The customer runs FPV flying schools on outdoor courses, with the pilots standing behind nets. He wants a 2.5 inch freestyle quadcopter, flown through video goggles, about 1,000 a year. Pupils crash all day and his own bench does the repairs, so a propeller must change at the field with one hex key, and everything else with hand tools and a soldering iron.

What he has already and we must fit:
- four-cell 450 mAh packs, 14.8 V, 52 g, with XT30 plugs
- 915 MHz ELRS radios and 5.8 GHz analogue goggles; the craft's video antennas screw on by SMA
- analogue cameras 14 mm wide, with an M2 thread in each side
- older circuit boards on M2 squares of 16, 20 and 25.5 mm, which he wants to be able to refit

Targets:
- 115 g without the pack
- full thrust at least six times the flying weight, in bursts
- a bad landing on one corner, taken as 50 N, without lasting damage
- camera angle set by hand anywhere from level to 60 degrees up
- with propellers and antennas on, it goes into a case bay 190 mm long, 170 mm wide and 85 mm high

It flies in dry weather only, but lands in grass and dust.

Price: a middle product. He compares us with the hobby trade, but will pay for fewer hours at the bench.

On our side, the shop machines, cuts and bends metal and plastic, casts, moulds, prints and welds, and has circuit boards made and populated. Our dealers cover motors, radio parts, fasteners and springs. Neither we nor our suppliers work carbon-fibre laminate.

---

I start with the weight, because every other load follows from it. With 115 g and a 52 g pack the craft would fly at 167 g. I expect to end nearer 182 g, or 1.79 N, and work with that. Six times this is 10.7 N, so each rotor must pull about 2.7 N; I aim for 3 N. The pack then presses on its seat with 0.052 × 9.81 × 7 = 3.6 N. The 50 N corner landing is about 28 times the weight and sizes the frame.

**Keeping the blades off the body**

Ducts would protect the blades, but a ring 1.5 mm thick, 12 mm high and about 206 mm round is 3.7 cm³, some 4 g each in plastic. That is 16 g in all, and the pilots stand behind nets, so the propellers stay open.

A square X with a 118 mm diagonal puts the motors 41.7 mm from each centreline. Less the 31.5 mm blade radius, that leaves 10.2 mm for half the body. The camera cage would just pass, but the structure round the tail posts needs 11.9 mm. I squash the X: motors at ±37.5 mm lengthwise and ±45.5 mm across. The diagonal is still 118 mm, the blades stay 14 mm from the centreline, and front and rear discs are 12 mm apart.

**What a corner landing asks of an arm**

Separate arms would be cheaper to replace, but they need a second hub plate to clamp them and more screws. I make the base in one piece, so a broken arm costs a whole base plate; whether the customer will take that is still to be asked.

An arm 4.5 mm wide and 2.5 mm thick has a section modulus of 4.5 × 2.5² / 6 = 4.7 mm³. The toe lies 51 mm from the arm's root, so alone it would see 50 × 51 / 4.7 = 540 MPa, above the roughly 500 MPa yield of 7075-T6. A strut about 4 mm wide therefore runs from each motor seat to the body. If arm and strut share equally, the arm sees about 270 MPa. 6061-T6 yields near 275 MPa and would have no margin; glass-epoxy sheet has about a third of the stiffness. Carbon laminate would be lighter, but we can't have it cut. So the base is 7075-T6, 2.5 mm, black anodised. Top and side plates are the same alloy at 1.5 mm. All are routed from sheet, which needs no tooling at 1,000 a year.

Under each motor goes a moulded TPU foot. Its 2 mm pad lies between motor and arm, and its toe wraps the arm's outer corner and reaches 4 mm below it. The screw heads under the arm are 2 mm high, so they clear flat ground by 2 mm. At 4,000 feet a year a mould is worth having.

**Rotors**

I buy 1404 outrunners of 4600 rpm/V and three-blade propellers of 63 mm with 2.5 inch pitch. With the controller's output limited to 75%, I estimate 39,500 rpm, 3 N and 11.5 A a motor on a charged pack. The motor gives 2.08 mN m/A after 0.7 A of idle current, so the torque is 10.8 × 2.08 = 22 mN m. It bears 19 mN m lasting and 36 mN m for a minute, so full throttle is for bursts. In hover each rotor carries 0.45 N and needs about 3 mN m. At 75% the pack would give about 34 A at full throttle, over the XT30's 30 A rating, and nothing keeps a pupil from holding that for the 0.45 × 3600 / 34 = 48 s that a pack lasts, which may overheat a worn plug. So I set the output limit by current: on the bench it comes down until a charged pack gives at most 30 A, and every craft leaves with that setting. As current goes with the cube of speed and thrust with its square, I expect 75 × (30 / 34)^(1/3) = 72%, and about 12 × (30 / 34)^(2/3) = 11 N remains.

Each propeller pushes onto the 2 mm shaft and takes its torque through two M2 screws, both turned by a 1.5 mm key. The motor screws come up through arm and foot. They are 6.5 mm long, so that they stay clear of the coils when the soft pad squeezes, and have locking patches because that pad can't hold a high preload.

**Twenty millimetres between the plates**

One board carries flight control and four speed controllers; a second board for the controllers would add height. It is 33 mm square on the 25.5 mm pattern and turned 45 degrees, so each edge faces a motor and carries that motor's three pads. Silicone grommets keep vibration off its gyro. The video transmitter sits above on a printed PA12 carrier.

From the base upward, nut, grommet, board, grommet, carrier, boss, transmitter and antenna socket take 1.6 + 3 + 1.6 + 3.3 + 2 + 2 + 1 + 3.5 = 18 mm. Bought 20 mm standoffs leave 2 mm under the top plate, where the pack's strap passes. Nothing else holds the pack, so a hook-and-loop strap comes with the craft: 10 mm wide, 1.2 mm thick, and at 150 mm long enough for a pack of 30 by 30 mm. It is drawn closed round the bare plate. Diagonal slots in the base take the 16 and 20 mm boards as well.

The camera stands between two side plates tabbed into base and top. One M2 screw a side is both pivot and clamp. In the 28 g landing the 2.9 g camera, with its weight at most 5 mm off the pivot, turns with about 4 mN m. At 0.2 friction on a 1.5 mm radius, 7 N a screw holds that. Notches in base and top let the lens swing. The side plates reach 14 mm ahead of the base, about 1 mm past the lens as drawn; 4 mm shorter, they would leave it 3 mm proud in a crash.

At the tail a moulded TPU mount grips the rear standoffs. It holds the SMA jack at 43 degrees, so the video antenna rises behind the pack, and the receiver's T antenna in two prongs. The antenna's rods lie about 8 mm below the blades.

**Leads, assembly and repair**

Motor leads lie on the arms under cable ties. The battery leads rise through a notch at the top plate's tail. The receiver plugs into the flight board; the board's other leads are soldered from above while it lies open.

Stack screws and standoffs go into the base first, then the tail mount with the SMA jack and T antenna, receiver and capacitor, feet and motors, the camera cage and the flight board. After soldering come the carrier, transmitter, top plate and pack strap, then the video antenna and propellers. A motor change means lifting the top plate, transmitter and carrier, because the carrier covers the motor pads.

**Where it stands against the brief**

- Mass: missed. I estimate 130 g against 115 g, chiefly for want of carbon plates. I know no cheap way to save 15 g without thinning the frame that the corner landing needs, so I ask the customer before release: will 130 g do?
- Thrust: not shown. I estimate 11 / 1.79 = 6.1 times the weight with a charged pack held to 30 A, but less than six as it drains. It must be measured, and I ask the customer whether six on a fresh pack will do.
- Corner landing: to be tested. I estimate that an arm takes about 80 N before it stays bent, but the sharing between arm and strut is uncertain and must be worked out before release.
- Camera angle: met, once its two screws are eased with a hex key. As drawn, the lens turns 86 degrees up before it meets a plate, and 60 degrees still clears with the camera slid right back.
- Case: met, at 170 × 154 × 74 mm over blades and antennas in a bay of 190 × 170 × 85 mm.
- Customer's packs, camera, radios, goggles and older boards: met, with an XT30 plug and a strap, 14 mm between the side plates, a 915 MHz ELRS receiver, 5.8 GHz video through an SMA jack, and M2 patterns of 16, 20 and 25.5 mm.
- Repair: met for tools. One 1.5 mm key changes a propeller; hex keys, spanners, cutters and a soldering iron do the rest. Bench hours aren't shown: a new base plate means a full strip-down, which must be timed.
- Dust and grass: to be tested, as the electronics are open; the boards need a protective lacquer, not yet specified.
- Price: not costed; parts and labour must be added up and set against the hobby trade.

Other weak spots are mine to watch. I estimate that an arm rings near 235 Hz, and hover comes at 39,500 × √(0.45 / 3) = 15,300 rpm, or 255 Hz. That is close, so I specify balanced motors and propellers and want a vibration test early; arm and strut must also be resized to move the two apart. The flight board heats quickly at full throttle, so its temperature after the 54 s that a pack lasts at 30 A must be worked out, and its chips' pin assignments and part ratings must be checked before boards are ordered. With the camera slid right forward, the lens still stands about 1 mm ahead of the side plates, so their pivot slots must end 2 mm sooner. There is no fuse or switch: disarming stops the motors, and pulling the plug isolates the craft.

design.py (build123d, millimetres) builds the pieces and their assembly, and ends with product, the parts list, where each made piece names the folder of its shop programs. Its other words: bodies: what moves as one, the first standing still; joins: how the copies of a body hold; joints: a tree, each at 0 in the pose drawn; holds_by: the pair that keeps a setting, or hand, or load; cables: drawn only; order: each copy with the way it comes from, and how far; show: about six seconds of the product at work; in_place: wound, tied or threaded where it sits; yearly: how many are made in a year; spec: the ratings, loads, sizes and flows of such a product; turn: leaves its place by turning; drives: what moves each axis; tools: tool points with their payload; balances: it walks, flies, swims or balances. Part 1 of 2:

FILE: design.py
"""2.5 inch freestyle FPV quadcopter. The nose points to -x, the left side is -y, the feet stand on z = 0."""
import functools
import math

from build123d import *


# ---- Layout
MOTOR_X, MOTOR_Y = 37.5, 45.5  # a squashed X, 118 across the diagonal
BASE_Z, BASE_T, PLATE_T, BODY_H = 4, 2.5, 1.5, 20
DECK_Z = BASE_Z + BASE_T
TOP_Z = DECK_Z + BODY_H
NOSE_X, TAIL_X, BODY_HALF = -41, 41.4, 11.1
FRONT_POST, REAR_POST = (-28.3, 8.6), (38.2, 8)
POSTS = [(x, side * y) for x, y in (FRONT_POST, REAR_POST) for side in (-1, 1)]
M2, M2_PITCH, M2_CLEAR = 2, 0.4, 2.2
# Each rotor: its name, its corner, its hand (1: anticlockwise from above) and where its screws stand.
ROTORS = [("front left", -1, -1, -1, 134), ("front right", -1, 1, 1, 2), ("rear left", 1, -1, 1, 162), ("rear right", 1, 1, -1, 298)]

# ---- Base plate
ARM_W, ARM_ANGLE = 4.5, 33.7
STRUT_W, STRUT_ROOTS, STRUT_END = 4.1, {-1: 27.7, 1: 28.9}, (33.6, 35)
PAD_REACH, PAD_LOBE, PAD_WAIST, HORN, HORN_R = 8.7, 2.7, 3.4, 9.2, 4
MOTOR_PATTERNS, PAD_BORE = (9, 12), 4.2  # across opposite holes
STACK_PATTERN, SMALL_STACKS = 25.5, (16, 20)  # standard M2 stack patterns; the large one is turned 45 degrees
STACK_R = STACK_PATTERN / math.sqrt(2)
HUB_HALF, HUB_CORNER, WINDOW_TIP, WINDOW_NECK = (4.6, 13.5), 15, (29.7, 34.6), 6
VENT_D, VENT_AT = 3.6, (14.3, 4)
CENTRE_VENT_D, NOSE_VENT = 16, (7, 8, 2)  # they also save weight where the plate is hardly loaded
NOTCH_X, NOTCH_HALF = -36, 5.7

# ---- Top plate and side plates
TOP_HALF, EAR_HALF, POST_LOBE, TAIL_NOTCH = 9.3, 10, 3.1, (35.4, 4.3)
TOP_SLOTS = [(-25.6, 3, 4.8, 2), (-9.6, 3.9, 13.8, 3.8), (11.2, 3.9, 13.8, 3.8), (27, 5.7, 8.8, 2.3)]  # x, y, length, width
CAMERA_BAY = 14  # standard nano camera width
SIDE_Y = (CAMERA_BAY + PLATE_T) / 2
TAB_X, TAB_L, TAB_SLOT = -35.8, 5, (6.2, 1.6)
SIDE_NIP = 0.1  # the shoulders stand so much taller than the standoffs, and the front screws clamp them
SIDE_Z, SIDE_BACK, SIDE_HOOK, RELIEF_R = DECK_Z + BODY_H / 2, -31.7, 12.4, 0.55
SIDE_NOSE = [(-44, SIDE_HOOK, 4), (-55.2, 5.6, 9)]  # corners: x, height from the middle, radius; the nose shelters the lens
SIDE_SLOT_X, SIDE_SLOT_STEP, SIDE_SLOTS, SIDE_SLOT_W = -41.1, 5.2, (5, 8.2, 5), 2.1
STANDOFF_D, STANDOFF_THREAD, STANDOFF_PLAIN, STANDOFF_KNURL = 4.5, 6, 1.5, 18

# ---- Foot
FOOT_T, FOOT_LOBE, FOOT_WALL, FOOT_PLAY, FOOT_BORE, FOOT_END = 2, 2.5, 2.1, 0.2, 5, 1
FOOT_TAPER, FOOT_SHRINK = 1.8, 0.4  # at the floor the toe is so much shorter at each end, and so much slimmer
DRAFT = 1
MOTOR_Z = DECK_Z + FOOT_T
MOTOR_SCREW_L, PROP_SCREW_L = 6.5, 7  # lengths; the motor's screws stay clear of the coils when they have squeezed the foot

# ---- 1404 motor, a bought unit; heights from its mounting face
BELL_D, BELL_BOTTOM, BELL_RIM, BELL_CROWN, SEAT_Z, SEAT_D = 19.3, 2.8, 9.3, 10.6, 11.4, 8.4
BELL_EDGES, CROWN_T = (0.5, 1), 0.7  # radii at the skirt's edge and at the rim
WINDOW_GROUPS, WINDOW_OUT, WINDOW_IN, SPOKE_W, WINDOW_R = 5, 8.5, (4.6, 4.6, 6.2), 0.45, 0.5
RING_OD, RING_ID, RING_TOP = 17.9, 16.7, 8.2
POLES, MAGNET_H, MAGNET_ARC, AIR_GAP = 12, 4.5, 25, 0.2
SLOTS, STATOR_D, STATOR_H, STATOR_Z = 9, 14, 4, 4
YOKE_D, TOOTH_W, TIP_T, SLOT_MOUTH = 8.3, 1.5, 0.6, 1.2  # over the epoxy coat
COIL_FROM, COIL_TO, COIL_OVER, COIL_GAP = 4.35, 6.2, 0.8, 0.16
FLANGE_D, FLANGE_T, SCALLOP_D, TUBE_D, TUBE_TOP, BELL_CEILING = 15, 2.5, 6, 6.5, 8.75, 9
SHAFT_D, SHAFT_L, SHAFT_FROM, SHAFT_PLAY, CLIP_D, CLIP_T = 2, 14.8, -1.5, 0.05, 4, 0.4
LEAD_D, SLEEVE_L, SLEEVE_WALL, SLEEVE_FROM, SLEEVE_Z, SLEEVE_SLOPE = 1.5, 11, 0.3, 7.4, 10, 12

# ---- Propeller, a bought part; heights from the hub's underside
PROP_D, PROP_PITCH, BLADES, BLADE_LAG = 63, 63.5, 3, 5
HUB_D, HUB_H, HUB_HOLE, PROP_SCREWS = 10, 4.9, 2.1, 5  # T-mount: a push fit on the 2 mm shaft, two M2 holes 5 apart
# Blade stations: radius, leading edge y, trailing edge (y, z), thickness. The pitch gives each its angle, up to the steepest.
BLADE = [(2, 2.6, -2.8, 0.8, 1.9), (7, 6.5, -2.6, 0.4, 1.7), (12, 8.9, -2.3, 0.1, 1.35), (17, 9, -2.3, 0.1, 1.1),
         (22, 7.7, -3, 0.5, 0.9), (27, 6, -4, 0.7, 0.75), (32, 3.6, -5.4, 1, 0.55)]
BLADE_STEEPEST, BLADE_CAMBER, BLADE_EDGE = 29, 0.04, 0.2
BLADE_STEPS = [0, 0.02, 0.08, 0.2, 0.4, 0.7, 1]

# ---- Board stack
NUT_AF, NUT_H, HEAD_D, HEAD_H = 4, 1.6, 3.8, 2
BOARD_W, BOARD_T, BOARD_R, BOARD_HOLE, BOARD_SLOT, BOARD_TURN = 33, 1.6, 3.5, 3, 26.5, 45
GROMMET_D, GROMMET_BELOW, GROMMET_ABOVE = 4.6, 3, 3.3
BOARD_Z = DECK_Z + NUT_H + GROMMET_BELOW
BOARD_TOP = BOARD_Z + BOARD_T
# Solder pads, in the board's own frame: +x is the rear right edge, +y the front right one.
PAD_EDGE, PHASE_PADS, USB_AT = 15.2, (1.2, 4.7, 8.2), 5.3
PLUS_PAD, MINUS_PAD, SUPPLY_PAD = (14.1, -8.1), (14.1, -3.1), (3.9, 3)  # 2 apart, so that solder doesn't bridge them
RX_SOCKET_AT, RX_SOCKET_DROP = -5.3, 1.6  # the receiver's keyed SH socket, under the front right edge
SIGNAL_PADS = [1.2 + 1.3 * k for k in range(7)]
CARRIER_Z, CARRIER_T, CARRIER_HALF, CARRIER_BOSS, CARRIER_WINDOW, PILOT_D = BOARD_TOP + GROMMET_ABOVE, 2, 14.2, (4.4, 2), 15, 1.7
VTX_W, VTX_T, VTX_CORNER, VTX_PATTERN, VTX_SCREW, VTX_SINK_HOLES = 29, 1, 4.6, SMALL_STACKS[1], 5, (12.3, 8)
VTX_Z = CARRIER_Z + CARRIER_T + CARRIER_BOSS[1]
VTX_TOP = VTX_Z + VTX_T
VTX_PARTS = [(0.3, -9, 6, 6, 0.9), (5.6, -9.6, 2.5, 3.2, 0.8), (-6.6, -8, 2, 1.3, 1.2), (-6, -11.2, 1.6, 0.8, 0.8), (-4.4, -11.2, 0.8, 1.6, 0.8),
             (5.4, 7.6, 1.9, 3.2, 1.6), (7.5, 6.6, 1.3, 2, 1.2), (-1, 9, 4.4, 4.4, 2), (3.5, 0, 4, 4, 0.9), (-4.5, 0, 3, 3, 0.9), (1.8, 13, 4.4, 2.4, 1.6)]  # x, y, length, width, height
JST, JST_X, JST_PITCH = (7, 10, 2.9), -13, 1  # SH socket with its plug, 8 ways
MMCX_D, MMCX_FROM, MMCX_TO, MMCX_PLUG = 3.5, 9.5, 14.5, 6.5
CAN_D, CAN_L, CAN_AT, CAN_LEGS, TAPE_T = 8, 12, (21.8, 5.8), 3.5, 0.5
RX_L, RX_W, RX_T, RX_H, RX_WALL, RX_AT, RX_TURN, RX_SOCKET = 18, 11, 0.8, 3.2, 0.2, (33.7, 24.1), 80, 4

# ---- Camera
CAMERA_X, CAMERA_TILT, CAMERA_RANGE = -42, 15, (-86, 86)  # flown at 0 to 60 degrees; with its screws eased it turns until the lens meets a plate
CAMERA_FRONT, CAMERA_BACK, CAMERA_THREAD = 2.6, 4.5, 3
LENS_THREAD, LENS_PITCH, LENS_RING, LENS_D, LENS_FROM, LENS_TO = 8, 0.5, (10.4, 4, 5.6), 12, 7.6, 11  # M8 lens; ring: diameter, from, to

# ---- Tail mount, measured from the middle of the rear standoffs on the base
MOUNT_H, MOUNT_BORE = BODY_H + 0.2, (4.45, 4.1)  # squeezed between the plates, and stretched over the standoffs; bore at foot and top
MOUNT_HALF, MOUNT_FRONT, MOUNT_POCKET, MOUNT_BACK, MOUNT_WALL, MOUNT_SKIRT = 11.9, -3.9, 4.5, 10, 2.2, 6.4
# The tower's sections: height, where its side turns in, back, half width there
TOWER, TOWER_BLEND = [(5, 10, 12.3, 6.5), (9, 6, 12.2, 5.5), (14, 3.2, 11.6, 4.8), (MOUNT_H, 2.4, 11, 4.5)], 1
MOUNT_CORING = (6.2, 3.6, 5.5)  # under each shoulder: x, diameter, depth
WEB_X, WEB_R, STEM_NOTCH = 12.6, 3.5, 5.4
PRONG_X, PRONG_Z, PRONG_TIP, PRONG_W, PRONG_HEEL, PRONG_EYE = 18, 4.2, 23.2, 3.5, 2.2, (4.8, 3.9)  # the closed eyes grip the antenna's necks
SMA_AT, SMA_RISE, SMA_BOSS = (8.1, 15.5), 43, (10.8, 0.45)
SMA_D, SMA_PITCH, SMA_AF, SMA_HOLE, SMA_THREAD, SMA_FLANGE, SMA_TAIL, SMA_NUT = 6.35, 0.706, 8, 6.6, 8, 2, 8.5, 2.2  # SMA, 1/4-36
COUPLING = (3.6, 11.2)
LOLLIPOP = [(6.6, 20), (6, 27.5), (5.2, 31), (3.9, 55)]  # stem steps: diameter, where it ends
CAP_D, CAP_TO = 17.5, 67
T_SPAN, T_WIRE, T_CAP, T_BODY, T_CONE, T_STEM = 149, 1.9, (3.6, 15), (5.8, 15.8), (4.2, 3.2, 21), 7.6

# ---- Battery plug and cable ties
XT30, XT30_PINS, XT30_MOUTH, XT30_AT, XT30_LEAN = (5.2, 10.2, 13.7), 5, 7, (53.6, 10.8, 36), 28  # Amass XT30U-M
TIE_W, TIE_T, TIE_HEAD, TIE_X = 2.5, 1, (3.6, 4.7, 5), 14
STRAP_W, STRAP_T = 10, 1.2

UP = (Align.CENTER, Align.CENTER, Align.MIN)
DOWN = (Align.CENTER, Align.CENTER, Align.MAX)


def polar(r, degrees):
    return r * math.cos(math.radians(degrees)), r * math.sin(math.radians(degrees))


def rounded(corners):
    """A closed outline through corners (x, y, radius)."""
    with BuildSketch(mode=Mode.PRIVATE) as outline:
        with BuildLine():
            FilletPolyline(*[c[:2] for c in corners], radius=[c[2] for c in corners], close=True)
        make_face()
    face = outline.face()
    return face if face.normal_at().Z > 0 else -face


def both_sides(corners):
    """The corners of one side, followed by their mirror images across the x axis."""
    return [*corners, *[(x, -y, r) for x, y, r in reversed(corners) if y]]


def turned(points):
    """A half section through points (radius, z), to revolve about z."""
    return Face(Wire.make_polygon([(r, 0, z) for r, z in points]))


def arm_edge(x, side):
    """Where the outer (1) or inner (-1) edge of an arm lies at x; its middle line starts at the side stack screw."""
    return STACK_R + x * math.tan(math.radians(ARM_ANGLE)) + side * ARM_W / 2 / math.cos(math.radians(ARM_ANGLE))


def pad_corners():
    """The lobes of a motor pad, from the arm's outer edge round the horn to the strut."""
    reach, lobe = PAD_REACH, PAD_LOBE
    return [(-reach, lobe, lobe - 0.1), (-PAD_WAIST, PAD_WAIST, 2), (-lobe, reach, lobe - 0.1), (HORN, HORN, HORN_R),
            (reach, -lobe, lobe - 0.1), (PAD_WAIST, -PAD_WAIST, 2), (lobe, -reach + 0.2, lobe - 0.1)]


def nose_notch():
    return [(NOTCH_X + 0.6, NOTCH_HALF - 2.2, 4.5), (NOSE_X, NOTCH_HALF + 0.4, 1.2)]


# ---------------------------------------------------------------- frame
@functools.cache
def make_base_plate():
    def quarter(end):
        pad = [(MOTOR_X + x, MOTOR_Y + y, r) for x, y, r in pad_corners()]
        root = MOTOR_X - PAD_REACH - 0.6
        corners = [(root, arm_edge(root, 1), 5), *pad, (*STRUT_END, 5), (STRUT_ROOTS[end], BODY_HALF, 2.5)]
        return [(end * x, y, r) for x, y, r in corners]

    with BuildPart() as plate:
        with BuildSketch():
            add(rounded(both_sides([*nose_notch(), (NOSE_X, BODY_HALF, 1.5), *quarter(-1)[::-1], (0, arm_edge(0, 1), 5), *quarter(1), (TAIL_X, BODY_HALF, 3)])))
            for _, sx, sy, _, _ in ROTORS:  # the windows between arms and struts
                neck = STRUT_ROOTS[sx] - STRUT_W - 1.3
                window = [(neck, WINDOW_NECK, 1.4), (*WINDOW_TIP, 2.5), (HUB_HALF[0], arm_edge(HUB_HALF[0], -1), 2), (*HUB_HALF, 1.5), (HUB_CORNER, HUB_HALF[1], 2), (neck - 2.4, WINDOW_NECK + 0.8, 1.4)]
                add(rounded([(sx * x, sy * y, r) for x, y, r in window]), mode=Mode.SUBTRACT)
            with GridLocations(2 * MOTOR_X, 2 * MOTOR_Y, 2, 2):  # motor slots for both patterns
                Circle(PAD_BORE / 2, mode=Mode.SUBTRACT)
                with PolarLocations(sum(MOTOR_PATTERNS) / 4, 4):
                    SlotCenterToCenter((MOTOR_PATTERNS[1] - MOTOR_PATTERNS[0]) / 2, M2_CLEAR, mode=Mode.SUBTRACT)
            with PolarLocations(sum(SMALL_STACKS) / 2 / math.sqrt(2), 4, 45):
                SlotCenterToCenter((SMALL_STACKS[1] - SMALL_STACKS[0]) / math.sqrt(2), M2_CLEAR, mode=Mode.SUBTRACT)
            with GridLocations(2 * VENT_AT[0], 2 * VENT_AT[1], 2, 2):
                Circle(VENT_D / 2, mode=Mode.SUBTRACT)
            Circle(CENTRE_VENT_D / 2, mode=Mode.SUBTRACT)
            with Locations((FRONT_POST[0], 0)):
                RectangleRounded(*NOSE_VENT, mode=Mode.SUBTRACT)
            with Locations((TAB_X, SIDE_Y), (TAB_X, -SIDE_Y)):
                SlotOverall(*TAB_SLOT, mode=Mode.SUBTRACT)
        extrude(amount=BASE_T)
        with Locations(*POSTS, *[polar(STACK_R, a) for a in range(0, 360, 90)]):
            Hole(M2_CLEAR / 2)
    return plate.part


@functools.cache
def make_top_plate():
    (fx, fy), (rx, ry) = FRONT_POST, REAR_POST
    side = [*nose_notch(), (NOSE_X, EAR_HALF, 1.5), (fx - 4, EAR_HALF, 2), (fx - 2.4, BODY_HALF, 2), (fx + 3.2, BODY_HALF, 2), (fx + 4.9, TOP_HALF, 1.5),
            (rx - 4, TOP_HALF, 2), (rx - 2, ry + POST_LOBE, 2), (rx + POST_LOBE, ry + POST_LOBE, POST_LOBE), (rx + POST_LOBE, ry - POST_LOBE, 2.7), (*TAIL_NOTCH, 2.8)]
    with BuildPart() as plate:
        with BuildSketch():
            add(rounded(both_sides(side)))
            for x, y, length, width in [*TOP_SLOTS, (TAB_X, SIDE_Y, *TAB_SLOT)]:
                with Locations((x, y), (x, -y)):
                    SlotOverall(length, width, mode=Mode.SUBTRACT)
        extrude(amount=PLATE_T)
        with Locations(*POSTS):
            Hole(M2_CLEAR / 2)
    return plate.part


@functools.cache
def make_side_plate():
    """Flat, about the middle of its pivot slot; y is the height."""
    h, hook = (BODY_H + SIDE_NIP) / 2, NOSE_X - 0.2

    def edge(way, tab):
        corners = [(SIDE_BACK, h, 0), (TAB_X + TAB_L / 2, h, 0), (TAB_X + TAB_L / 2, BODY_H / 2 + tab, 0.3), (TAB_X - TAB_L / 2, BODY_H / 2 + tab, 0.3), (TAB_X - TAB_L / 2, h, 0),
                   (hook, h, 0), (hook, SIDE_HOOK, 0.5), *SIDE_NOSE]
        return [(x - SIDE_SLOT_X, way * y, r) for x, y, r in corners]

    step = RELIEF_R / math.sqrt(2)
    roots = [TAB_X + TAB_L / 2 + step, TAB_X - TAB_L / 2 - step, hook + step]
    with BuildPart() as plate:
        with BuildSketch():
            add(rounded(edge(1, PLATE_T) + edge(-1, BASE_T)[::-1]))
            with Locations(*[(x - SIDE_SLOT_X, way * (h + step - 0.02)) for x in roots for way in (-1, 1)]):
                Circle(RELIEF_R + 0.02, mode=Mode.SUBTRACT)  # the cutter's run-out at each shoulder
            for k, length in enumerate(SIDE_SLOTS):
                with Locations((0, (k - 1) * SIDE_SLOT_STEP)):
                    SlotOverall(length, SIDE_SLOT_W, mode=Mode.SUBTRACT)
        extrude(amount=PLATE_T)
    return plate.part


@functools.cache
def make_standoff():
    with BuildPart() as standoff:
        Cylinder(STANDOFF_D / 2, BODY_H, align=UP)
        chamfer(standoff.edges().filter_by(GeomType.CIRCLE), 0.3)
        with BuildSketch(Plane.XY.offset(STANDOFF_PLAIN)), PolarLocations(STANDOFF_D / 2, STANDOFF_KNURL):  # the knurl's diamonds are drawn as flutes
            Rectangle(0.25, 0.25, rotation=45)
        extrude(amount=BODY_H - 2 * STANDOFF_PLAIN, mode=Mode.SUBTRACT)
        Cylinder(M2 / 2, STANDOFF_THREAD, align=UP, mode=Mode.SUBTRACT)
        with Locations((0, 0, BODY_H)):
            Cylinder(M2 / 2, STANDOFF_THREAD, align=DOWN, mode=Mode.SUBTRACT)
    return standoff.part


def toe_corners(end=FOOT_END, less=0):
    """The foot's outside round the arm's horn."""
    side, tip = PAD_REACH + 2 * FOOT_PLAY + FOOT_WALL - less, HORN + FOOT_PLAY + FOOT_WALL - less
    return [(end, side, 0.6), (tip, tip, HORN_R + FOOT_WALL - 0.6 - less), (side, end, 0.6)]


def horn_pocket(back=0):
    """The room in the foot for the arm's horn. It widens toward the arm, and runs on by back."""
    side, tip, run = PAD_REACH + 2 * FOOT_PLAY, HORN + FOOT_PLAY, FOOT_END + back
    with BuildPart(mode=Mode.PRIVATE) as pocket:
        extrude(rounded([(0, side, 0), (tip, tip, HORN_R + FOOT_PLAY), (side, 0, 0), (side - run, -run, 0), (-run, side - run, 0)]), amount=-BASE_T)
    return pocket.part


def foot_holes():
    screws = [Pos(*polar(MOTOR_PATTERNS[0] / 2, a)) * Solid.make_cylinder((M2_CLEAR + 0.1) / 2, FOOT_T) for a in range(0, 360, 90)]
    return [Solid.make_cylinder(FOOT_BORE / 2, FOOT_T), *screws]


@functools.cache
def foot_body():
    """A pad under the motor, and a toe that reaches the floor. z = 0 lies on the arm."""
    lobe = MOTOR_PATTERNS[1] / 2 + FOOT_LOBE
    pad = [(-lobe, FOOT_LOBE, FOOT_LOBE - 0.1), (-PAD_WAIST, PAD_WAIST, 2), (-FOOT_LOBE, lobe, 2.2), (FOOT_END, lobe + 0.3, 0), *toe_corners(), (lobe + 0.3, FOOT_END, 0), (lobe, -FOOT_LOBE, 2.2),
           (PAD_WAIST, -PAD_WAIST, 2), (FOOT_LOBE, -lobe, FOOT_LOBE - 0.1), (-FOOT_LOBE, -lobe, FOOT_LOBE - 0.1), (-PAD_WAIST, -PAD_WAIST, 2), (-lobe, -FOOT_LOBE, FOOT_LOBE - 0.1)]
    with BuildPart() as foot:
        extrude(rounded(pad), amount=FOOT_T)
        fillet(foot.edges().group_by(Axis.Z)[-1], 0.5)
        toe = [(0, FOOT_END, 0.05), (-BASE_T, FOOT_END + 0.3, 0.12), (-DECK_Z, FOOT_END + FOOT_TAPER, FOOT_SHRINK)]
        loft([Pos(Z=z) * rounded(toe_corners(end, less)) for z, end, less in toe], ruled=True)
    return foot.part


@functools.cache
def make_foot():
    """The horn slides in between pad and toe, so that a landing squeezes the toe against the arm."""
    with BuildPart() as foot:
        add(foot_body())
        add([horn_pocket(), *foot_holes()], mode=Mode.SUBTRACT)
    return foot.part


def sma_plane():
    """The seat of the SMA jack in the tail mount; its z is the antenna's axis."""
    run, rise = polar(1, SMA_RISE)
    return Plane((SMA_AT[0], 0, SMA_AT[1]), x_dir=(rise, 0, -run), z_dir=(run, 0, rise))


def drafted(corners, height):
    """A symmetric outline that narrows upward."""
    with BuildPart(mode=Mode.PRIVATE) as block:
        with BuildSketch():
            add(rounded(both_sides(corners)[::-1]))
        extrude(amount=height, taper=DRAFT)
    return block.part


@functools.cache
def mount_body():
    """The tail mount's outside: a fork with two prongs, and a tower with the antenna's boss."""
    seat, gap, (boss_d, boss_h), top = sma_plane(), MOUNT_HALF - PRONG_W, SMA_BOSS, 2 * PRONG_Z + 0.3
    with BuildPart() as tower:
        loft([Pos(Z=z) * rounded(both_sides([(MOUNT_FRONT - 1, MOUNT_HALF, 0), (turn, MOUNT_HALF, 3), (back, back_half, 3)])) for z, turn, back, back_half in TOWER])
        split(bisect_by=seat.offset(-boss_h), keep=Keep.BOTTOM)
        fillet([e for e in tower.faces().sort_by(Axis(seat.origin, seat.z_dir))[-1].edges() if e.center().Z < MOUNT_H - 0.01], TOWER_BLEND)
        with BuildSketch(seat.offset(-boss_h)):
            Circle(boss_d / 2)
        extrude(amount=boss_h, taper=90 - SMA_RISE + DRAFT)  # so flat that the mould lifts off its lower rim
    with BuildPart() as body:
        with BuildSketch(Plane.XZ):
            add(rounded([(MOUNT_FRONT - 1, 0, 0), (PRONG_TIP, 0, PRONG_HEEL), (PRONG_TIP - 0.1, top, 4.1), (PRONG_X - 2.5, top, 4), (WEB_X - 0.8, MOUNT_SKIRT, 4), (MOUNT_FRONT - 1, MOUNT_SKIRT, 0)]))
        extrude(amount=MOUNT_HALF + 1, both=True)
        add(tower.part)
        add(drafted([(MOUNT_FRONT, MOUNT_HALF, 3.8), (PRONG_TIP + 1, MOUNT_HALF, 0), (PRONG_TIP + 1, gap, 0), (WEB_X, gap, WEB_R)], MOUNT_H + 1), mode=Mode.INTERSECT)
    return body.part


@functools.cache
def mount_hollows():
    """What opens downward: the way for the leads, whose sides keep the jack's hexagon from turning, the notch for the T antenna's stem and lead, bores and coring"""
    y, (core_x, core_d, core_h) = REAR_POST[1], MOUNT_CORING
    with BuildPart() as hollows:
        add(drafted([(MOUNT_FRONT - 2.5, y + 1, 0), (MOUNT_FRONT / 2, MOUNT_POCKET, 3), (MOUNT_BACK, MOUNT_POCKET, 1)], MOUNT_H))
        split(bisect_by=sma_plane().offset(-MOUNT_WALL), keep=Keep.BOTTOM)
        with BuildSketch(Plane.YZ.offset(MOUNT_BACK - 1)):
            r, top = STEM_NOTCH / 2, PRONG_Z + STEM_NOTCH / 2
            add(rounded([(-r - 0.2, 0, 0), (r + 0.2, 0, 0), (r, top, r - 0.2), (-r, top, r - 0.2)]))
        extrude(amount=WEB_X - MOUNT_BACK + 2)
        with Locations((0, y), (0, -y)):
            Cone(MOUNT_BORE[0] / 2, MOUNT_BORE[1] / 2, MOUNT_H, align=UP)
        with Locations((core_x, y), (core_x, -y)):
            Cone(core_d / 2, core_d / 2 - 0.2, core_h, align=UP)
    return hollows.part


def mount_eye(side, reach=MOUNT_HALF + 1):
    """The eye of one prong, from its inner face outward."""
    inner = MOUNT_HALF - PRONG_W - 0.5
    with BuildPart(mode=Mode.PRIVATE) as eye:
        with BuildSketch(Plane.XZ.offset(-side * inner)), Locations((PRONG_X, PRONG_Z)):
            SlotOverall(*PRONG_EYE)
        extrude(amount=-side * (reach - inner))
    return eye.part


@functools.cache
def make_tail_mount():
    with BuildPart() as mount:
        add(mount_body())
        add([mount_hollows(), mount_eye(1), mount_eye(-1)], mode=Mode.SUBTRACT)
        with Locations(sma_plane()):
            Hole(SMA_HOLE / 2, MOUNT_WALL + 0.5)
    return mount.part


@functools.cache
def make_carrier():
    tip = BOARD_W / math.sqrt(2) - 0.3
    with BuildPart() as carrier:
        with BuildSketch():
            add(rounded(both_sides([(-CARRIER_HALF, tip - CARRIER_HALF, 2), (0, tip, 3.2), (CARRIER_HALF, tip - CARRIER_HALF, 2)])))
            RectangleRounded(CARRIER_WINDOW, CARRIER_WINDOW, 3, mode=Mode.SUBTRACT)  # lets air at the transmitter
        extrude(amount=CARRIER_T)
        with GridLocations(VTX_PATTERN, VTX_PATTERN, 2, 2):
            Cylinder(CARRIER_BOSS[0] / 2, CARRIER_T + CARRIER_BOSS[1], align=UP)
            Hole(PILOT_D / 2)
        with Locations((0, STACK_R), (0, -STACK_R)):
            Hole((M2_CLEAR + 0.1) / 2)
    return carrier.part


# ---------------------------------------------------------------- motor
def bell_windows():
    """Two long windows and a short one, five times round."""
    pitch, faces = 360 / WINDOW_GROUPS / len(WINDOW_IN), []
    for k in range(WINDOW_GROUPS * len(WINDOW_IN)):
        inner = WINDOW_IN[k % len(WINDOW_IN)]
        half = lambda x: x * math.tan(math.radians(pitch / 2)) - SPOKE_W / 2
        faces.append(Rot(Z=k * pitch) * rounded(both_sides([(inner, half(WINDOW_IN[0]), WINDOW_R), (WINDOW_OUT, half(WINDOW_OUT), WINDOW_R + 0.2)])))
    return faces


@functools.cache
def make_bell():
    r, hub = BELL_D / 2, SEAT_D / 2
    outside = [(r, BELL_BOTTOM, BELL_EDGES[0]), (r, BELL_RIM, BELL_EDGES[1]), (hub + 0.8, BELL_CROWN, 0), (hub, SEAT_Z, 0), (SHAFT_D / 2, SEAT_Z, 0)]
    inside = [(SHAFT_D / 2, BELL_CEILING), (hub - 0.3, BELL_CEILING), (hub + 0.8, BELL_CROWN - CROWN_T), (WINDOW_OUT + 0.3, BELL_RIM - CROWN_T + 0.2), (WINDOW_OUT + 0.3, RING_TOP), (RING_OD / 2, RING_TOP), (RING_OD / 2, BELL_BOTTOM)]
    with BuildPart() as bell:
        revolve(Plane.XZ * rounded(outside + [(*p, 0) for p in inside]), Axis.Z)
        extrude(bell_windows(), amount=SEAT_Z, mode=Mode.SUBTRACT)
        with Locations((PROP_SCREWS / 2, 0), (-PROP_SCREWS / 2, 0)):
            Hole(M2 / 2)
    return bell.part


@functools.cache
def make_flux_ring():
    """The steel ring with its twelve magnets, as the windows show them."""
    face, low = STATOR_D / 2 + AIR_GAP, RING_TOP - MAGNET_H
    with BuildPart() as magnet:
        revolve(turned([(face, low), (RING_ID / 2, low), (RING_ID / 2, RING_TOP), (face, RING_TOP)]), Axis.Z, MAGNET_ARC)
    with BuildPart() as flux_ring:
        with Locations((0, 0, BELL_BOTTOM)):
            add(ring(RING_OD, RING_ID, RING_TOP - BELL_BOTTOM))
        with PolarLocations(0, POLES):
            add(magnet.part)
    return flux_ring.part


@functools.cache
def make_shaft():
    """With the clip that keeps it in the base."""
    with BuildPart() as shaft:
        with Locations((0, 0, SHAFT_FROM)):
            Cylinder(SHAFT_D / 2, SHAFT_L, align=UP)
        chamfer(shaft.edges().filter_by(GeomType.CIRCLE), 0.3)
        with Locations((0, 0, -SHAFT_PLAY)):
            Cylinder(CLIP_D / 2, CLIP_T, align=DOWN)
    return shaft.part


@functools.cache
def make_motor_base():
    """The bearings in its tube stay undrawn."""
    with BuildPart() as base:
        with BuildSketch():
            Circle(FLANGE_D / 2)
            with PolarLocations(FLANGE_D / 2, 4, 45):  # the leads leave through one of these
                Circle(SCALLOP_D / 2, mode=Mode.SUBTRACT)
            with PolarLocations(MOTOR_PATTERNS[0] / 2, 4):
                Circle(M2 / 2, mode=Mode.SUBTRACT)
        extrude(amount=FLANGE_T)
        Cylinder(TUBE_D / 2, TUBE_TOP, align=UP)
        Hole((SHAFT_D + SHAFT_PLAY) / 2)
    return base.part


def stator_slot():
    """One slot about the x axis, as corners (x, y, radius); its mouth runs out past the teeth."""
    def beside_tooth(r):
        return polar(r, 180 / SLOTS - math.degrees(math.asin(TOOTH_W / 2 / r)))
    tip = STATOR_D / 2 - TIP_T
    return both_sides([(*beside_tooth(YOKE_D / 2 + 0.05), 0.2), (*beside_tooth(tip), 0.2), (tip + 0.05, SLOT_MOUTH / 2, 0), (STATOR_D / 2 + 0.3, SLOT_MOUTH / 2, 0)])


@functools.cache
def make_stator_core():
    with BuildPart() as core:
        with BuildSketch():
            Circle(STATOR_D / 2)
            Circle(TUBE_D / 2, mode=Mode.SUBTRACT)
            with PolarLocations(0, SLOTS):
                add(rounded(stator_slot()), mode=Mode.SUBTRACT)
        extrude(amount=STATOR_H)
    return core.part


@functools.cache
def make_winding():
    """Nine coils, each round a tooth, and the ring of cross-overs under them. z = 0 is the core's underside."""
    def section(x):
        width = 2 * x * math.tan(math.pi / SLOTS) - COIL_GAP - 0.25 * (x - COIL_FROM)
        return Plane.YZ.offset(x) * Pos(0, STATOR_H / 2) * RectangleRounded(width, STATOR_H + 2 * COIL_OVER, 1.1).face()
    ends = [section(COIL_FROM), section(COIL_TO - 0.25)]
    with BuildPart() as coil:
        loft(ends)
        with Locations((COIL_TO / 2, 0, STATOR_H / 2)):
            Box(2 * COIL_TO, TOOTH_W, STATOR_H, mode=Mode.SUBTRACT)
    with BuildPart() as winding:
        with PolarLocations(0, SLOTS, 180 / SLOTS):
            add(coil.part)
        revolve(turned([(COIL_FROM + 0.2, -0.7), (COIL_FROM + 0.8, -0.7), (COIL_FROM + 0.8, -0.3), (COIL_FROM + 0.2, -0.3)]), Axis.Z)
    return winding.part


def ring(outer, inner, height):
    with BuildPart() as part:
        Cylinder(outer / 2, height, align=UP)
        Hole(inner / 2)
    return part.part


@functools.cache
def make_lead_sleeve():
    with BuildPart() as sleeve:
        with BuildSketch(Plane.YZ):
            SlotOverall(3 * LEAD_D + 0.1 + 2 * SLEEVE_WALL, LEAD_D + 0.1 + 2 * SLEEVE_WALL)
            SlotOverall(3 * LEAD_D + 0.1, LEAD_D + 0.1, mode=Mode.SUBTRACT)
        extrude(amount=SLEEVE_L)
    return sleeve.part


# ---------------------------------------------------------------- propeller
def blade_section(station, hand):
    """A cambered aerofoil with a round nose and a fine trailing edge."""
    x, front, back, low, thickness = station
    rise = (front - back) * min(PROP_PITCH / (2 * math.pi * x), math.tan(math.radians(BLADE_STEEPEST)))
    nose, chord = Vector(x, hand * front, low + rise), Vector(0, hand * (back - front), -rise)
    up = Vector(0, -hand * rise, front - back).normalized()

    def point(t, side):
        half = 1.3 * thickness * math.sqrt(t) * (1 - t) + BLADE_EDGE / 2 * t * t
        return nose + chord * t + up * (BLADE_CAMBER * chord.length * math.sin(math.pi * t ** 0.8) + side * half)

    steps = [(t, 1) for t in BLADE_STEPS[:0:-1]] + [(t, -1) for t in BLADE_STEPS]
    outline = Edge.make_spline([point(t, side) for t, side in steps], parameters=[-side * math.sqrt(t) for t, side in steps])
    return Face(Wire([outline, Edge.make_line(outline @ 1, outline @ 0)]))


def propeller(hand):
    with BuildPart() as blade:
        loft([blade_section(station, hand) for station in BLADE])
        Cylinder(PROP_D / 2, 4 * HUB_H, mode=Mode.INTERSECT)
    with BuildPart() as part:
        Cylinder(HUB_D / 2, HUB_H, align=UP)
        with PolarLocations(0, BLADES, -hand * BLADE_LAG):
            add(blade.part)
        Hole(SHAFT_D / 2)
        with Locations((PROP_SCREWS / 2, 0), (-PROP_SCREWS / 2, 0)):
            Hole(HUB_HOLE / 2)
    return part.part


@functools.cache
def make_propeller_ccw():
    return propeller(1)


@functools.cache
def make_propeller_cw():
    return propeller(-1)


# ---------------------------------------------------------------- electronics
@functools.cache
def make_flight_board():
    with BuildPart() as board:
        with BuildSketch():
            RectangleRounded(BOARD_W, BOARD_W, BOARD_R)
            with PolarLocations((STACK_PATTERN + BOARD_SLOT) / 2 / math.sqrt(2), 4, 45):
                SlotCenterToCenter((BOARD_SLOT - STACK_PATTERN) / math.sqrt(2), BOARD_HOLE, mode=Mode.SUBTRACT)
        extrude(amount=BOARD_T)
    return board.part


@functools.cache
def make_grommet():
    """z = 0 is the board's underside."""
    r, waist, top = GROMMET_D / 2, BOARD_HOLE / 2, BOARD_T + GROMMET_ABOVE
    with BuildPart() as grommet:
        revolve(turned([(M2 / 2, -GROMMET_BELOW), (r - 0.4, -GROMMET_BELOW), (r, 0.6 - GROMMET_BELOW), (r, 0), (waist, 0), (waist, BOARD_T), (r, BOARD_T), (r, top - 0.6), (r - 0.4, top), (M2 / 2, top)]), Axis.Z)
    return grommet.part


@functools.cache
def make_transmitter():
    with BuildPart() as board:
        with BuildSketch() as outline:
            Rectangle(VTX_W, VTX_W)
            chamfer(outline.vertices(), VTX_CORNER)
        extrude(amount=VTX_T)
        for x, y, *size in VTX_PARTS:
            with Locations((x, y, VTX_T)):
                Box(*size, align=UP)
        with GridLocations(VTX_PATTERN, VTX_PATTERN, 2, 2):
            Hole(M2_CLEAR / 2)
        with GridLocations(2 * VTX_SINK_HOLES[0], 2 * VTX_SINK_HOLES[1], 2, 2):
            Hole(0.7)
        with PolarLocations((VTX_W - VTX_CORNER) / math.sqrt(2), 4, 45), GridLocations(1, 0.8, 1, 7):  # the panel's break-off perforations
            Hole(0.25)
    return board.part


@functools.cache
def make_transmitter_socket():
    with BuildPart() as socket:
        Box(*JST, align=UP)
        with Locations((-JST[0] / 2, 0, JST[2] / 2)), GridLocations(1, JST_PITCH, 1, 8):
            Box(2, 0.85, 1.2, mode=Mode.SUBTRACT)
    return socket.part


@functools.cache
def make_mmcx_socket():
    with BuildPart() as socket:
        Box(MMCX_TO - MMCX_FROM, MMCX_D, MMCX_D, align=(Align.MIN, Align.CENTER, Align.CENTER))
        chamfer(socket.edges().filter_by(Axis.X).group_by(Axis.Z)[-1], 0.8)
        with Locations(Plane.YZ.offset(MMCX_TO - MMCX_FROM)):
            Cylinder(1.2, 2.6, align=DOWN, mode=Mode.SUBTRACT)  # MMCX, 2.4 mm
    return socket.part


@functools.cache
def make_mmcx_plug():
    with BuildPart() as plug:
        revolve(turned([(0, -2.5), (1, -2.5), (1.2, -2.2), (1.2, 0), (MMCX_D / 2, 0), (MMCX_D / 2, 2.5), (1.2, 2.8), (1.2, MMCX_PLUG), (0, MMCX_PLUG)]), Axis.Z)
    return plug.part


@functools.cache
def make_capacitor():
    r = CAN_D / 2
    with BuildPart() as can:
        revolve(turned([(0, 0), (r - 0.4, 0), (r, 0.4), (r, 1.4), (r - 0.4, 2), (r, 2.6), (r, CAN_L - 0.4), (r - 0.4, CAN_L), (0, CAN_L)]), Axis.Z)
    return can.part


@functools.cache
def make_tape():
    with BuildPart() as tape:
        Box(9, 4, TAPE_T, align=UP)
    return tape.part


@functools.cache
def make_receiver():
    with BuildPart() as board:
        Box(RX_L, RX_W, RX_T, align=UP)
        with Locations((-3, -2, RX_T), (-2, 3, RX_T)):
            Box(4, 4, 0.9, align=UP)
    return board.part


@functools.cache
def make_receiver_socket():
    """U.FL socket with the antenna's plug on it."""
    with BuildPart() as socket:
        Box(3, 3, 0.4, align=UP)
        Cylinder(1.1, RX_H - RX_T - 0.3, align=UP)
        with Locations((-1.8, 0, 0.8)):
            Box(3.6, 1.6, 1.2, align=UP)
    return socket.part


@functools.cache
def make_receiver_sleeve():
    with BuildPart() as sleeve:
        with BuildSketch(Plane.YZ):
            for wall, mode in ((RX_WALL, Mode.ADD), (0, Mode.SUBTRACT)):
                add(rounded([(side * (half + wall), z, r) for side, half, z, r in ((-1, RX_W / 2, -wall, wall), (1, RX_W / 2, -wall, wall), (1, RX_W / 2, RX_H + wall, 2 + wall), (-1, RX_W / 2, RX_H + wall, 2 + wall))]), mode=mode)
        extrude(amount=RX_L / 2 + 0.5, both=True)
    return sleeve.part


@functools.cache
def make_camera():
    """It looks along z; the pivot is the y axis."""
    with BuildPart() as camera:
        with BuildSketch(Plane.XY.offset(-CAMERA_BACK)):
            RectangleRounded(CAMERA_BAY, CAMERA_BAY, 2)
        extrude(amount=CAMERA_BACK + CAMERA_FRONT)
        chamfer(camera.edges().group_by(Axis.Z)[-1], 1)
        Cylinder(LENS_THREAD / 2 + 0.9, LENS_RING[1], align=UP)
        Hole(LENS_THREAD / 2)
        with Locations((0, 0, -CAMERA_BACK)):
            Box(12, 12, 2.4, align=UP, mode=Mode.SUBTRACT)  # the sensor board's room
        with Locations(Plane.XZ.offset(CAMERA_BAY / 2), Plane.XZ.offset(CAMERA_THREAD - CAMERA_BAY / 2 - 0.2)):
            Cylinder(M2 / 2, CAMERA_THREAD - 0.2, align=DOWN, mode=Mode.SUBTRACT)
    return camera.part


@functools.cache
def make_camera_lens():
    r, (ring_d, ring_from, ring_to) = LENS_D / 2, LENS_RING
    with BuildPart() as lens:
        revolve(turned([(0, 0), (LENS_THREAD / 2, 0), (LENS_THREAD / 2, LENS_FROM - 0.8), (r, LENS_FROM), (r, LENS_TO - 0.4), (r - 0.4, LENS_TO), (r - 1.4, LENS_TO), (r - 1.6, LENS_TO - 0.4), (2.2, LENS_TO + 0.2), (0, LENS_TO + 0.4)]), Axis.Z)
        with BuildSketch(Plane.XY.offset(ring_from)):  # the knurled lock ring
            Circle(ring_d / 2)
            with PolarLocations(ring_d / 2, 24):
                Circle(0.35, mode=Mode.SUBTRACT)
        extrude(amount=ring_to - ring_from)
    return lens.part


@functools.cache
def make_camera_board():
    with BuildPart() as board:
        Box(12, 12, 1, align=DOWN)
        Box(5.4, 5.4, 0.7, align=UP)  # the sensor
        with Locations((0, 0, -1)):
            Box(3, 5, 2.8, align=DOWN)  # its three-way socket
    return board.part


# ---------------------------------------------------------------- antennas and leads
def hexagon(across_flats, low, high, bore):
    """A nut with chamfered corners."""
    corner = across_flats / math.sqrt(3)
    edge = (corner - across_flats / 2) * 0.6
    with BuildPart() as nut:
        with BuildSketch(Plane.XY.offset(low)):
            RegularPolygon(across_flats / 2, 6, major_radius=False)
        extrude(amount=high - low)
        revolve(turned([(bore / 2, low), (across_flats / 2 - 0.05, low), (corner + 0.1, low + edge + 0.1), (corner + 0.1, high - edge - 0.1), (across_flats / 2 - 0.05, high), (bore / 2, high)]), Axis.Z, mode=Mode.INTERSECT)
    return nut.part


@functools.cache
def make_sma_jack():
    with BuildPart() as jack:
        add(hexagon(SMA_AF, -MOUNT_WALL - SMA_FLANGE, -MOUNT_WALL, 2))
        revolve(turned([(0, -SMA_TAIL), (1.3, -SMA_TAIL), (1.3, -6), (2.2, -5.6), (2.2, -MOUNT_WALL), (SMA_D / 2, -MOUNT_WALL), (SMA_D / 2, SMA_THREAD), (2.3, SMA_THREAD), (2.3, SMA_THREAD - 1.9), (0, SMA_THREAD - 1.9)]), Axis.Z)
    return jack.part


@functools.cache
def make_sma_nut():
    with BuildPart() as nut:
        add(hexagon(SMA_AF, 0.5, SMA_NUT, SMA_D))
        add(ring(9.6, SMA_D, 0.5))  # its lock washer
    return nut.part


@functools.cache
def make_antenna_nut():
    return hexagon(SMA_AF, *COUPLING, SMA_D)


@functools.cache
def make_video_antenna():
    section, start = [(0, SMA_THREAD), (SMA_D / 2, SMA_THREAD), (SMA_D / 2, COUPLING[1])], COUPLING[1]
    for d, end in LOLLIPOP:
        section += [(d / 2, start + 0.5 * (start > COUPLING[1])), (d / 2, end)]
        start = end
    r = CAP_D / 2
    section += [(r, start), (r, CAP_TO - 1.8), (r - 0.2, CAP_TO - 1.6), (r, CAP_TO - 1.4), (r, CAP_TO), (0, CAP_TO)]  # the lid's seam
    with BuildPart() as antenna:
        revolve(turned(section), Axis.Z)
        rims = antenna.edges().filter_by(GeomType.CIRCLE).group_by(SortBy.RADIUS)[-1].sort_by(Axis.Z)
        fillet([rims[0], rims[-1]], 0.9)
    return antenna.part


@functools.cache
def make_t_antenna():
    """Its rods lie along z, and its lead leaves toward -x."""
    tip, (cap_d, cap_l), (body_d, body_l), (cone_from, cone_to, cone_end) = T_SPAN / 2, T_CAP, T_BODY, T_CONE
    half = [(body_d / 2, body_l / 2 - 0.6), (body_d / 2 - 0.6, body_l / 2), (cone_from / 2, body_l / 2), (cone_from / 2, MOUNT_HALF + 0.5), (cone_to / 2, cone_end), (T_WIRE / 2, cone_end + 0.5),
            (T_WIRE / 2, tip - cap_l), (cap_d / 2, tip - cap_l + 0.4), (cap_d / 2, tip - 7), (cap_d / 2 - 0.3, tip - 1.4), (cap_d / 2 - 0.8, tip - 0.4), (0, tip)]
    with BuildPart() as antenna:
        revolve(turned([(r, -z) for r, z in reversed(half)] + half), Axis.Z)
        with Locations(Plane.YZ.offset(-T_STEM)):
            Cylinder(body_d / 2 - 0.3, T_STEM, align=UP)
        fillet(antenna.edges().group_by(Axis.X)[0], 1.8)
        with Locations((body_d / 2, 0, 0)):
            Box(2, 2.8, 4.4)
        with Locations(Plane.YZ.offset(body_d / 2 + 1), Plane.XZ.offset(-body_d / 2)):  # the marks of the overmould's pins
            Cylinder(0.55, 0.8, align=DOWN, mode=Mode.SUBTRACT)
    return antenna.part


@functools.cache
def make_battery_plug():
    """XT30 housing; the leads enter at z = 0."""
    def face(less):
        x, y = XT30[0] / 2 - less, XT30[1] / 2 - less
        key = 1.6 - 0.6 * less  # the two bevels that key it
        return rounded([(-x, -y, 0.3), (x, -y, 0.3), (x, y - key, 0.5), (x - key, y, 0.5), (key - x, y, 0.5), (-x, y - key, 0.5)])
    with BuildPart() as plug:
        extrude(face(0), amount=XT30[2])
        extrude(face(-0.2), amount=2)
        with Locations((XT30[0] / 2, -0.5, 2.6), (-XT30[0] / 2, -0.5, 2.6)):  # the grip grooves
            Box(0.6, XT30[1] - 3, 1.2, mode=Mode.SUBTRACT)
        extrude(Pos(0, 0, XT30[2]) * face(0.6), amount=-XT30_MOUTH, mode=Mode.SUBTRACT)
        with GridLocations(1, XT30_PINS, 1, 2):
            Hole(1)
    return plug.part


@functools.cache
def make_battery_pin():
    with BuildPart() as pin:
        Cylinder(1, XT30[2] - 1, align=UP)
        fillet(pin.edges().group_by(Axis.Z)[-1], 0.7)
        with Locations((0, 0, XT30[2])):
            Box(0.3, 2, 5, align=DOWN, mode=Mode.SUBTRACT)
    return pin.part


@functools.cache
def make_cable_tie():
    """Round an arm and its three leads. The arm runs along x with its underside on z = 0; the head is on the +y side."""
    w, h = ARM_W + 0.06, BASE_T + LEAD_D + 0.06
    with BuildPart() as tie:
        with BuildSketch(Plane.YZ):
            with Locations((0, h / 2)):
                RectangleRounded(w + 2 * TIE_T, h + 2 * TIE_T, 1.5)
                Rectangle(w, h, mode=Mode.SUBTRACT)
        extrude(amount=TIE_W / 2, both=True)
        with BuildSketch(Plane.XY.offset(h + TIE_T + 0.6)), Locations((0, w / 2 + 0.6 + TIE_HEAD[0] / 2)):
            RectangleRounded(TIE_HEAD[1], TIE_HEAD[0], 0.7)
        extrude(amount=-TIE_HEAD[2])
    return tie.part


@functools.cache
def make_pack_strap():
    """Closed round the bare top plate, whose underside is on z = 0."""
    w, h = 2 * TOP_HALF + 0.06, PLATE_T + 0.06
    with BuildPart() as strap:
        with BuildSketch(Plane.YZ):
            with Locations((0, PLATE_T / 2)):
                RectangleRounded(w + 2 * STRAP_T, h + 2 * STRAP_T, 1)
                Rectangle(w, h, mode=Mode.SUBTRACT)
        extrude(amount=STRAP_W / 2, both=True)
    return strap.part


# ---------------------------------------------------------------- fasteners
@functools.cache
def make_cap_screw(length):
    with BuildPart() as screw:
        revolve(turned([(0, -length), (0.76, -length), (M2 / 2, 0.24 - length), (M2 / 2, 0), (HEAD_D / 2, 0), (HEAD_D / 2, HEAD_H - 0.2), (HEAD_D / 2 - 0.15, HEAD_H), (0, HEAD_H)]), Axis.Z)
        with BuildSketch(Plane.XY.offset(HEAD_H)):
            RegularPolygon(0.75, 6, major_radius=False)
        extrude(amount=-1.1, mode=Mode.SUBTRACT)
    return screw.part

@functools.cache
def make_transmitter_screw():
    with BuildPart() as screw:
        revolve(turned([(0, -VTX_SCREW), (0.7, -VTX_SCREW), (M2 / 2, 0.4 - VTX_SCREW), (M2 / 2, 0), (1.75, 0), (1.75, 0.7), (1.2, 1.3), (0, 1.3)]), Axis.Z)
        with BuildSketch(Plane.XY.offset(1.3)):
            RegularPolygon(0.65, 6, major_radius=False)
        extrude(amount=-0.9, mode=Mode.SUBTRACT)
    return screw.part


@functools.cache
def make_nut():
    return hexagon(NUT_AF, 0, NUT_H, M2)


# ---------------------------------------------------------------- places
QUARTER = {(1, 1): 0, (-1, 1): 90, (-1, -1): 180, (1, -1): 270}
STATORS = [Location((sx * MOTOR_X, sy * MOTOR_Y, MOTOR_Z), (0, 0, QUARTER[sx, sy])) for _, sx, sy, _, _ in ROTORS]
BELLS = [Location((sx * MOTOR_X, sy * MOTOR_Y, MOTOR_Z), (0, 0, angle)) for _, sx, sy, _, angle in ROTORS]
SLEEVE = Rot(Z=225) * Pos(SLEEVE_FROM, 0, SLEEVE_Z - MOTOR_Z) * Rot(Y=SLEEVE_SLOPE)
TIES = [Location((sx * TIE_X, sy * arm_edge(TIE_X, 0), BASE_Z), (0, 0, sx * sy * ARM_ANGLE + 180 * (sy > 0))) for _, sx, sy, _, _ in ROTORS]
SIDE_STACK, END_STACK = [(0, -STACK_R), (0, STACK_R)], [(-STACK_R, 0), (STACK_R, 0)]
BOARD = Location((0, 0, BOARD_Z), (0, 0, BOARD_TURN))
CAMERA = Location((CAMERA_X, 0, SIDE_Z), (0, CAMERA_TILT - 90, 0))
MOUNT = Location((REAR_POST[0], 0, DECK_Z))
SMA = MOUNT * sma_plane().location
T_ANTENNA = MOUNT * Location((PRONG_X, 0, PRONG_Z), (90, 0, 0))
PLUG = Location(XT30_AT, (0, XT30_LEAN, 0))
RECEIVER = Location((*RX_AT, DECK_Z + TAPE_T + RX_WALL), (0, 0, RX_TURN))
MMCX_Z, CAN_Z = VTX_TOP + MMCX_D / 2, DECK_Z + TAPE_T + CAN_D / 2
FLIP = Rot(X=180)

if __name__ == "__main__":
    assembly = Compound(children=[
        Location((0, 0, BASE_Z)) * make_base_plate(),  # Base plate-1
        Location((0, 0, TOP_Z)) * make_top_plate(),  # Top plate-1
        *[Location((SIDE_SLOT_X, side * SIDE_Y + PLATE_T / 2, SIDE_Z), (90, 0, 0)) * make_side_plate() for side in (-1, 1)],  # Side plate
        *[Location((x, y, DECK_Z)) * make_standoff() for x, y in POSTS],  # Standoff
        *[Location((x, y, BASE_Z)) * FLIP * make_cap_screw(6) for x, y in POSTS],  # Frame screw
        *[Location((x, y, TOP_Z + PLATE_T)) * make_cap_screw(6) for x, y in POSTS],  # Frame screw
        *[at * Pos(Z=-FOOT_T) * make_foot() for at in STATORS],  # Foot
        *[at * make_motor_base() for at in STATORS],  # Motor base
        *[at * Pos(Z=STATOR_Z) * make_stator_core() for at in STATORS],  # Stator core
        *[at * Pos(Z=STATOR_Z) * make_winding() for at in STATORS],  # Stator winding
        *[at * make_shaft() for at in BELLS],  # Shaft
        *[at * make_bell() for at in BELLS],  # Bell
        *[at * make_flux_ring() for at in BELLS],  # Flux ring
        *[at * Pos(*polar(MOTOR_PATTERNS[0] / 2, a), BASE_Z - MOTOR_Z) * FLIP * make_cap_screw(MOTOR_SCREW_L) for at in STATORS for a in range(0, 360, 90)],  # Motor screw
        *[at * Pos(Z=SEAT_Z) * make_propeller_ccw() for at, rotor in zip(BELLS, ROTORS) if rotor[3] > 0],  # Propeller CCW
        *[at * Pos(Z=SEAT_Z) * make_propeller_cw() for at, rotor in zip(BELLS, ROTORS) if rotor[3] < 0],  # Propeller CW
        *[at * Pos(side * PROP_SCREWS / 2, 0, SEAT_Z + HUB_H) * make_cap_screw(PROP_SCREW_L) for at in BELLS for side in (-1, 1)],  # Propeller screw
        *[at * SLEEVE * make_lead_sleeve() for at in STATORS],  # Lead sleeve
        *[at * make_cable_tie() for at in TIES],  # Cable tie
        Location((0, 0, TOP_Z)) * make_pack_strap(),  # Pack strap-1
        *[Location((x, y, BASE_Z)) * FLIP * make_cap_screw(20) for x, y in SIDE_STACK],  # Long stack screw
        *[Location((x, y, BASE_Z)) * FLIP * make_cap_screw(14) for x, y in END_STACK],  # Short stack screw
        *[Location((x, y, DECK_Z)) * make_nut() for x, y in SIDE_STACK + END_STACK],  # Stack nut
        *[Location((x, y, CARRIER_Z + CARRIER_T)) * make_nut() for x, y in SIDE_STACK],  # Stack nut
        *[Location((x, y, CARRIER_Z)) * make_nut() for x, y in END_STACK],  # Stack nut
        *[Location((x, y, BOARD_Z)) * make_grommet() for x, y in SIDE_STACK + END_STACK],  # Grommet
        BOARD * make_flight_board(),  # Flight board-1
        Location((0, 0, CARRIER_Z)) * make_carrier(),  # Carrier-1
        Location((0, 0, VTX_Z)) * make_transmitter(),  # Video transmitter-1
        Location((JST_X, 0, VTX_TOP)) * make_transmitter_socket(),  # Transmitter socket-1
        Location((MMCX_FROM, 0, MMCX_Z)) * make_mmcx_socket(),  # MMCX socket-1
        Location((MMCX_TO, 0, MMCX_Z), (0, 90, 0)) * make_mmcx_plug(),  # MMCX plug-1
        *[Location((i * VTX_PATTERN / 2, j * VTX_PATTERN / 2, VTX_TOP)) * make_transmitter_screw() for i in (-1, 1) for j in (-1, 1)],  # Transmitter screw
        Location((CAN_AT[0] + CAN_L / 2 + 1, CAN_AT[1], DECK_Z)) * make_tape(),  # Foam tape-1
        Location((*CAN_AT, CAN_Z), (0, 90, 0)) * make_capacitor(),  # Capacitor-1
        RECEIVER * Pos(0, 3.4, -RX_WALL - TAPE_T) * make_tape(),  # Foam tape-2
        RECEIVER * make_receiver(),  # Receiver-1
        RECEIVER * Pos(RX_SOCKET, 0, RX_T) * make_receiver_socket(),  # Receiver socket-1
        RECEIVER * make_receiver_sleeve(),  # Receiver sleeve-1
        CAMERA * make_camera(),  # Camera-1
        CAMERA * make_camera_lens(),  # Camera lens-1
        CAMERA * Pos(Z=2.4 - CAMERA_BACK) * make_camera_board(),  # Camera board-1
        *[Location((CAMERA_X, side * (CAMERA_BAY / 2 + PLATE_T), SIDE_Z), (-side * 90, 0, 0)) * make_cap_screw(4) for side in (-1, 1)],  # Camera screw
        MOUNT * make_tail_mount(),  # Tail mount-1
        SMA * make_sma_jack(),  # SMA jack-1
        SMA * make_sma_nut(),  # SMA nut-1
        SMA * make_antenna_nut(),  # Antenna nut-1
        SMA * make_video_antenna(),  # Video antenna-1
        T_ANTENNA * make_t_antenna(),  # T antenna-1
        PLUG * make_battery_plug(),  # Battery plug-1
        *[PLUG * Pos(Y=side * XT30_PINS / 2) * make_battery_pin() for side in (-1, 1)],  # Battery pin
    ])


# ---------------------------------------------------------------- wiring
def spot(place, x=0, y=0, z=0):
    return (place * Pos(x, y, z)).position


def way(place, x, y, z):
    return spot(place, x, y, z) - place.position


def cable(d, finish, *stops, body="frame"):
    """Stops are (point, direction); the first lies on the body named, the others on the frame."""
    return {"d": d, "finish": finish, "through": [[body if k == 0 else "frame", [round(v, 2) for v in Vector(p)], [round(v, 3) for v in Vector(w).normalized()]] for k, (p, w) in enumerate(stops)]}


WIRE = {"red": "#d8262c plastic", "black": "black rubber", "yellow": "#e6cf3c plastic", "white": "white plastic"}


def motor_leads():
    leads = []
    for (_, sx, sy, _, _), stator in zip(ROTORS, STATORS):
        sleeve, flip = stator * SLEEVE, lambda x, y, z: Vector(sx * x, sy * y, z)
        along, across = polar(1, ARM_ANGLE), polar(1, ARM_ANGLE - 90)
        for k, pad in enumerate(reversed(PHASE_PADS)):
            off = (k - 1) * LEAD_D
            out = way(sleeve, 1, 0, 0)
            end = flip((PAD_EDGE + 0.6 - pad) / math.sqrt(2), (PAD_EDGE + 0.6 + pad) / math.sqrt(2), BOARD_TOP + LEAD_D / 2 + 0.1)
            leads.append(cable(LEAD_D, "black rubber", (spot(sleeve, -1.9, sx * sy * off, 0.65), out - Vector(0, 0, 0.65)), (spot(sleeve, 0.6, sx * sy * off), out), (spot(sleeve, SLEEVE_L - 0.5, sx * sy * off), out),
                               (flip(TIE_X + off * across[0], arm_edge(TIE_X, 0) + off * across[1], DECK_Z + LEAD_D / 2 + 0.03), flip(-along[0], -along[1], 0)), (end, flip(-0.5, -0.85, 0.15))))
    return leads


def battery_leads():
    leads = []
    for pad, side, colour, (over, notch, out) in ((PLUS_PAD, -1, "red", [(27, 1.4, 16.8), (36.05, -2.4, 25.1), (46, -0.2, 31)]), (MINUS_PAD, 1, "black", [(26.9, 4.6, 17.5), (36.6, 0.9, 25.9), (45.7, 3.5, 30.7)])):
        leads.append(cable(2.4, WIRE[colour], (spot(BOARD, *pad, BOARD_T + 1.2), (1, 0, 0.2)), (over, (1, -0.3, 0.2)), (notch, (0.6 + 0.1 * side, 0, 1)), (out, (1, 0.6, 0.05 - 0.05 * side)),
                           (spot(PLUG, 0, side * XT30_PINS / 2), way(PLUG, 0, 0.5, 1))))
    for pad, side in ((PLUS_PAD, -1), (MINUS_PAD, 1)):  # the capacitor's sleeved legs
        leads.append(cable(0.8, "black rubber", ((CAN_AT[0], CAN_AT[1] + side * CAN_LEGS / 2, CAN_Z), (-1, 0, -0.1)), (spot(BOARD, *pad, -0.4), (-1, 0.1, 0.1))))
    return leads


def signal_leads():
    leads, inward = [], way(BOARD, 1, 0, 0)
    for k, colour in enumerate(("yellow", "black", "red")):  # camera: video, ground, 5 V
        y = k - 1
        leads.append(cable(0.8, WIRE[colour], (spot(CAMERA, 0, y, -CAMERA_BACK - 1.4), way(CAMERA, 0, 0, -1)), ((-28.5, y - 1.5, 18 - 0.4 * k), (0.7, -0.2, 1)), ((-23.5, 1.3 * y - 6, 22 - 0.6 * k), (1, -1, -0.1)),
                           ((-17.8 - k, -12 + 1.1 * k, 16 - 0.2 * k), (0.8, -0.3, -1)), (spot(BOARD, -PAD_EDGE, SIGNAL_PADS[k], BOARD_T + 0.4), inward), body="camera"))
    for k, colour in enumerate(("yellow", "white", "black", "red")):  # transmitter: video, control, ground, pack voltage
        y = (k - 3.5) * JST_PITCH
        leads.append(cable(0.8, WIRE[colour], ((JST_X - JST[0] / 2 + 0.6, y, VTX_TOP + JST[2] / 2), (-1, 0, 0)), ((-20.2 - 0.5 * k, y - 2.2, 17.8), (0, -0.5, -1)),
                           (spot(BOARD, -PAD_EDGE, SIGNAL_PADS[3 + k], BOARD_T + 0.4), (1, 0, -0.1))))
    for k, colour in enumerate(("red", "black", "white", "yellow")):  # receiver: 5 V, ground, transmit, receive
        mouth = spot(BOARD, RX_SOCKET_AT + (k - 1.5) * JST_PITCH, BOARD_W / 2 - 0.3, -RX_SOCKET_DROP)
        leads.append(cable(0.7, WIRE[colour], (mouth, way(BOARD, 0, 1, 0)), (spot(BOARD, RX_SOCKET_AT + 4.5, BOARD_W / 2 + 5.5 - 0.9 * k, -2.9), way(BOARD, 1, 0, -0.1)), ((0, 13.6 - 0.8 * k, 7.6), (1, 0, 0)),
                           ((21, 13.6 - 0.8 * k, 7.6), (1, 0, 0)), (spot(RECEIVER, 1 - RX_L / 2, 4 - 1.2 * k, RX_T + 0.35), way(RECEIVER, 1, -0.3, 0))))
    return leads
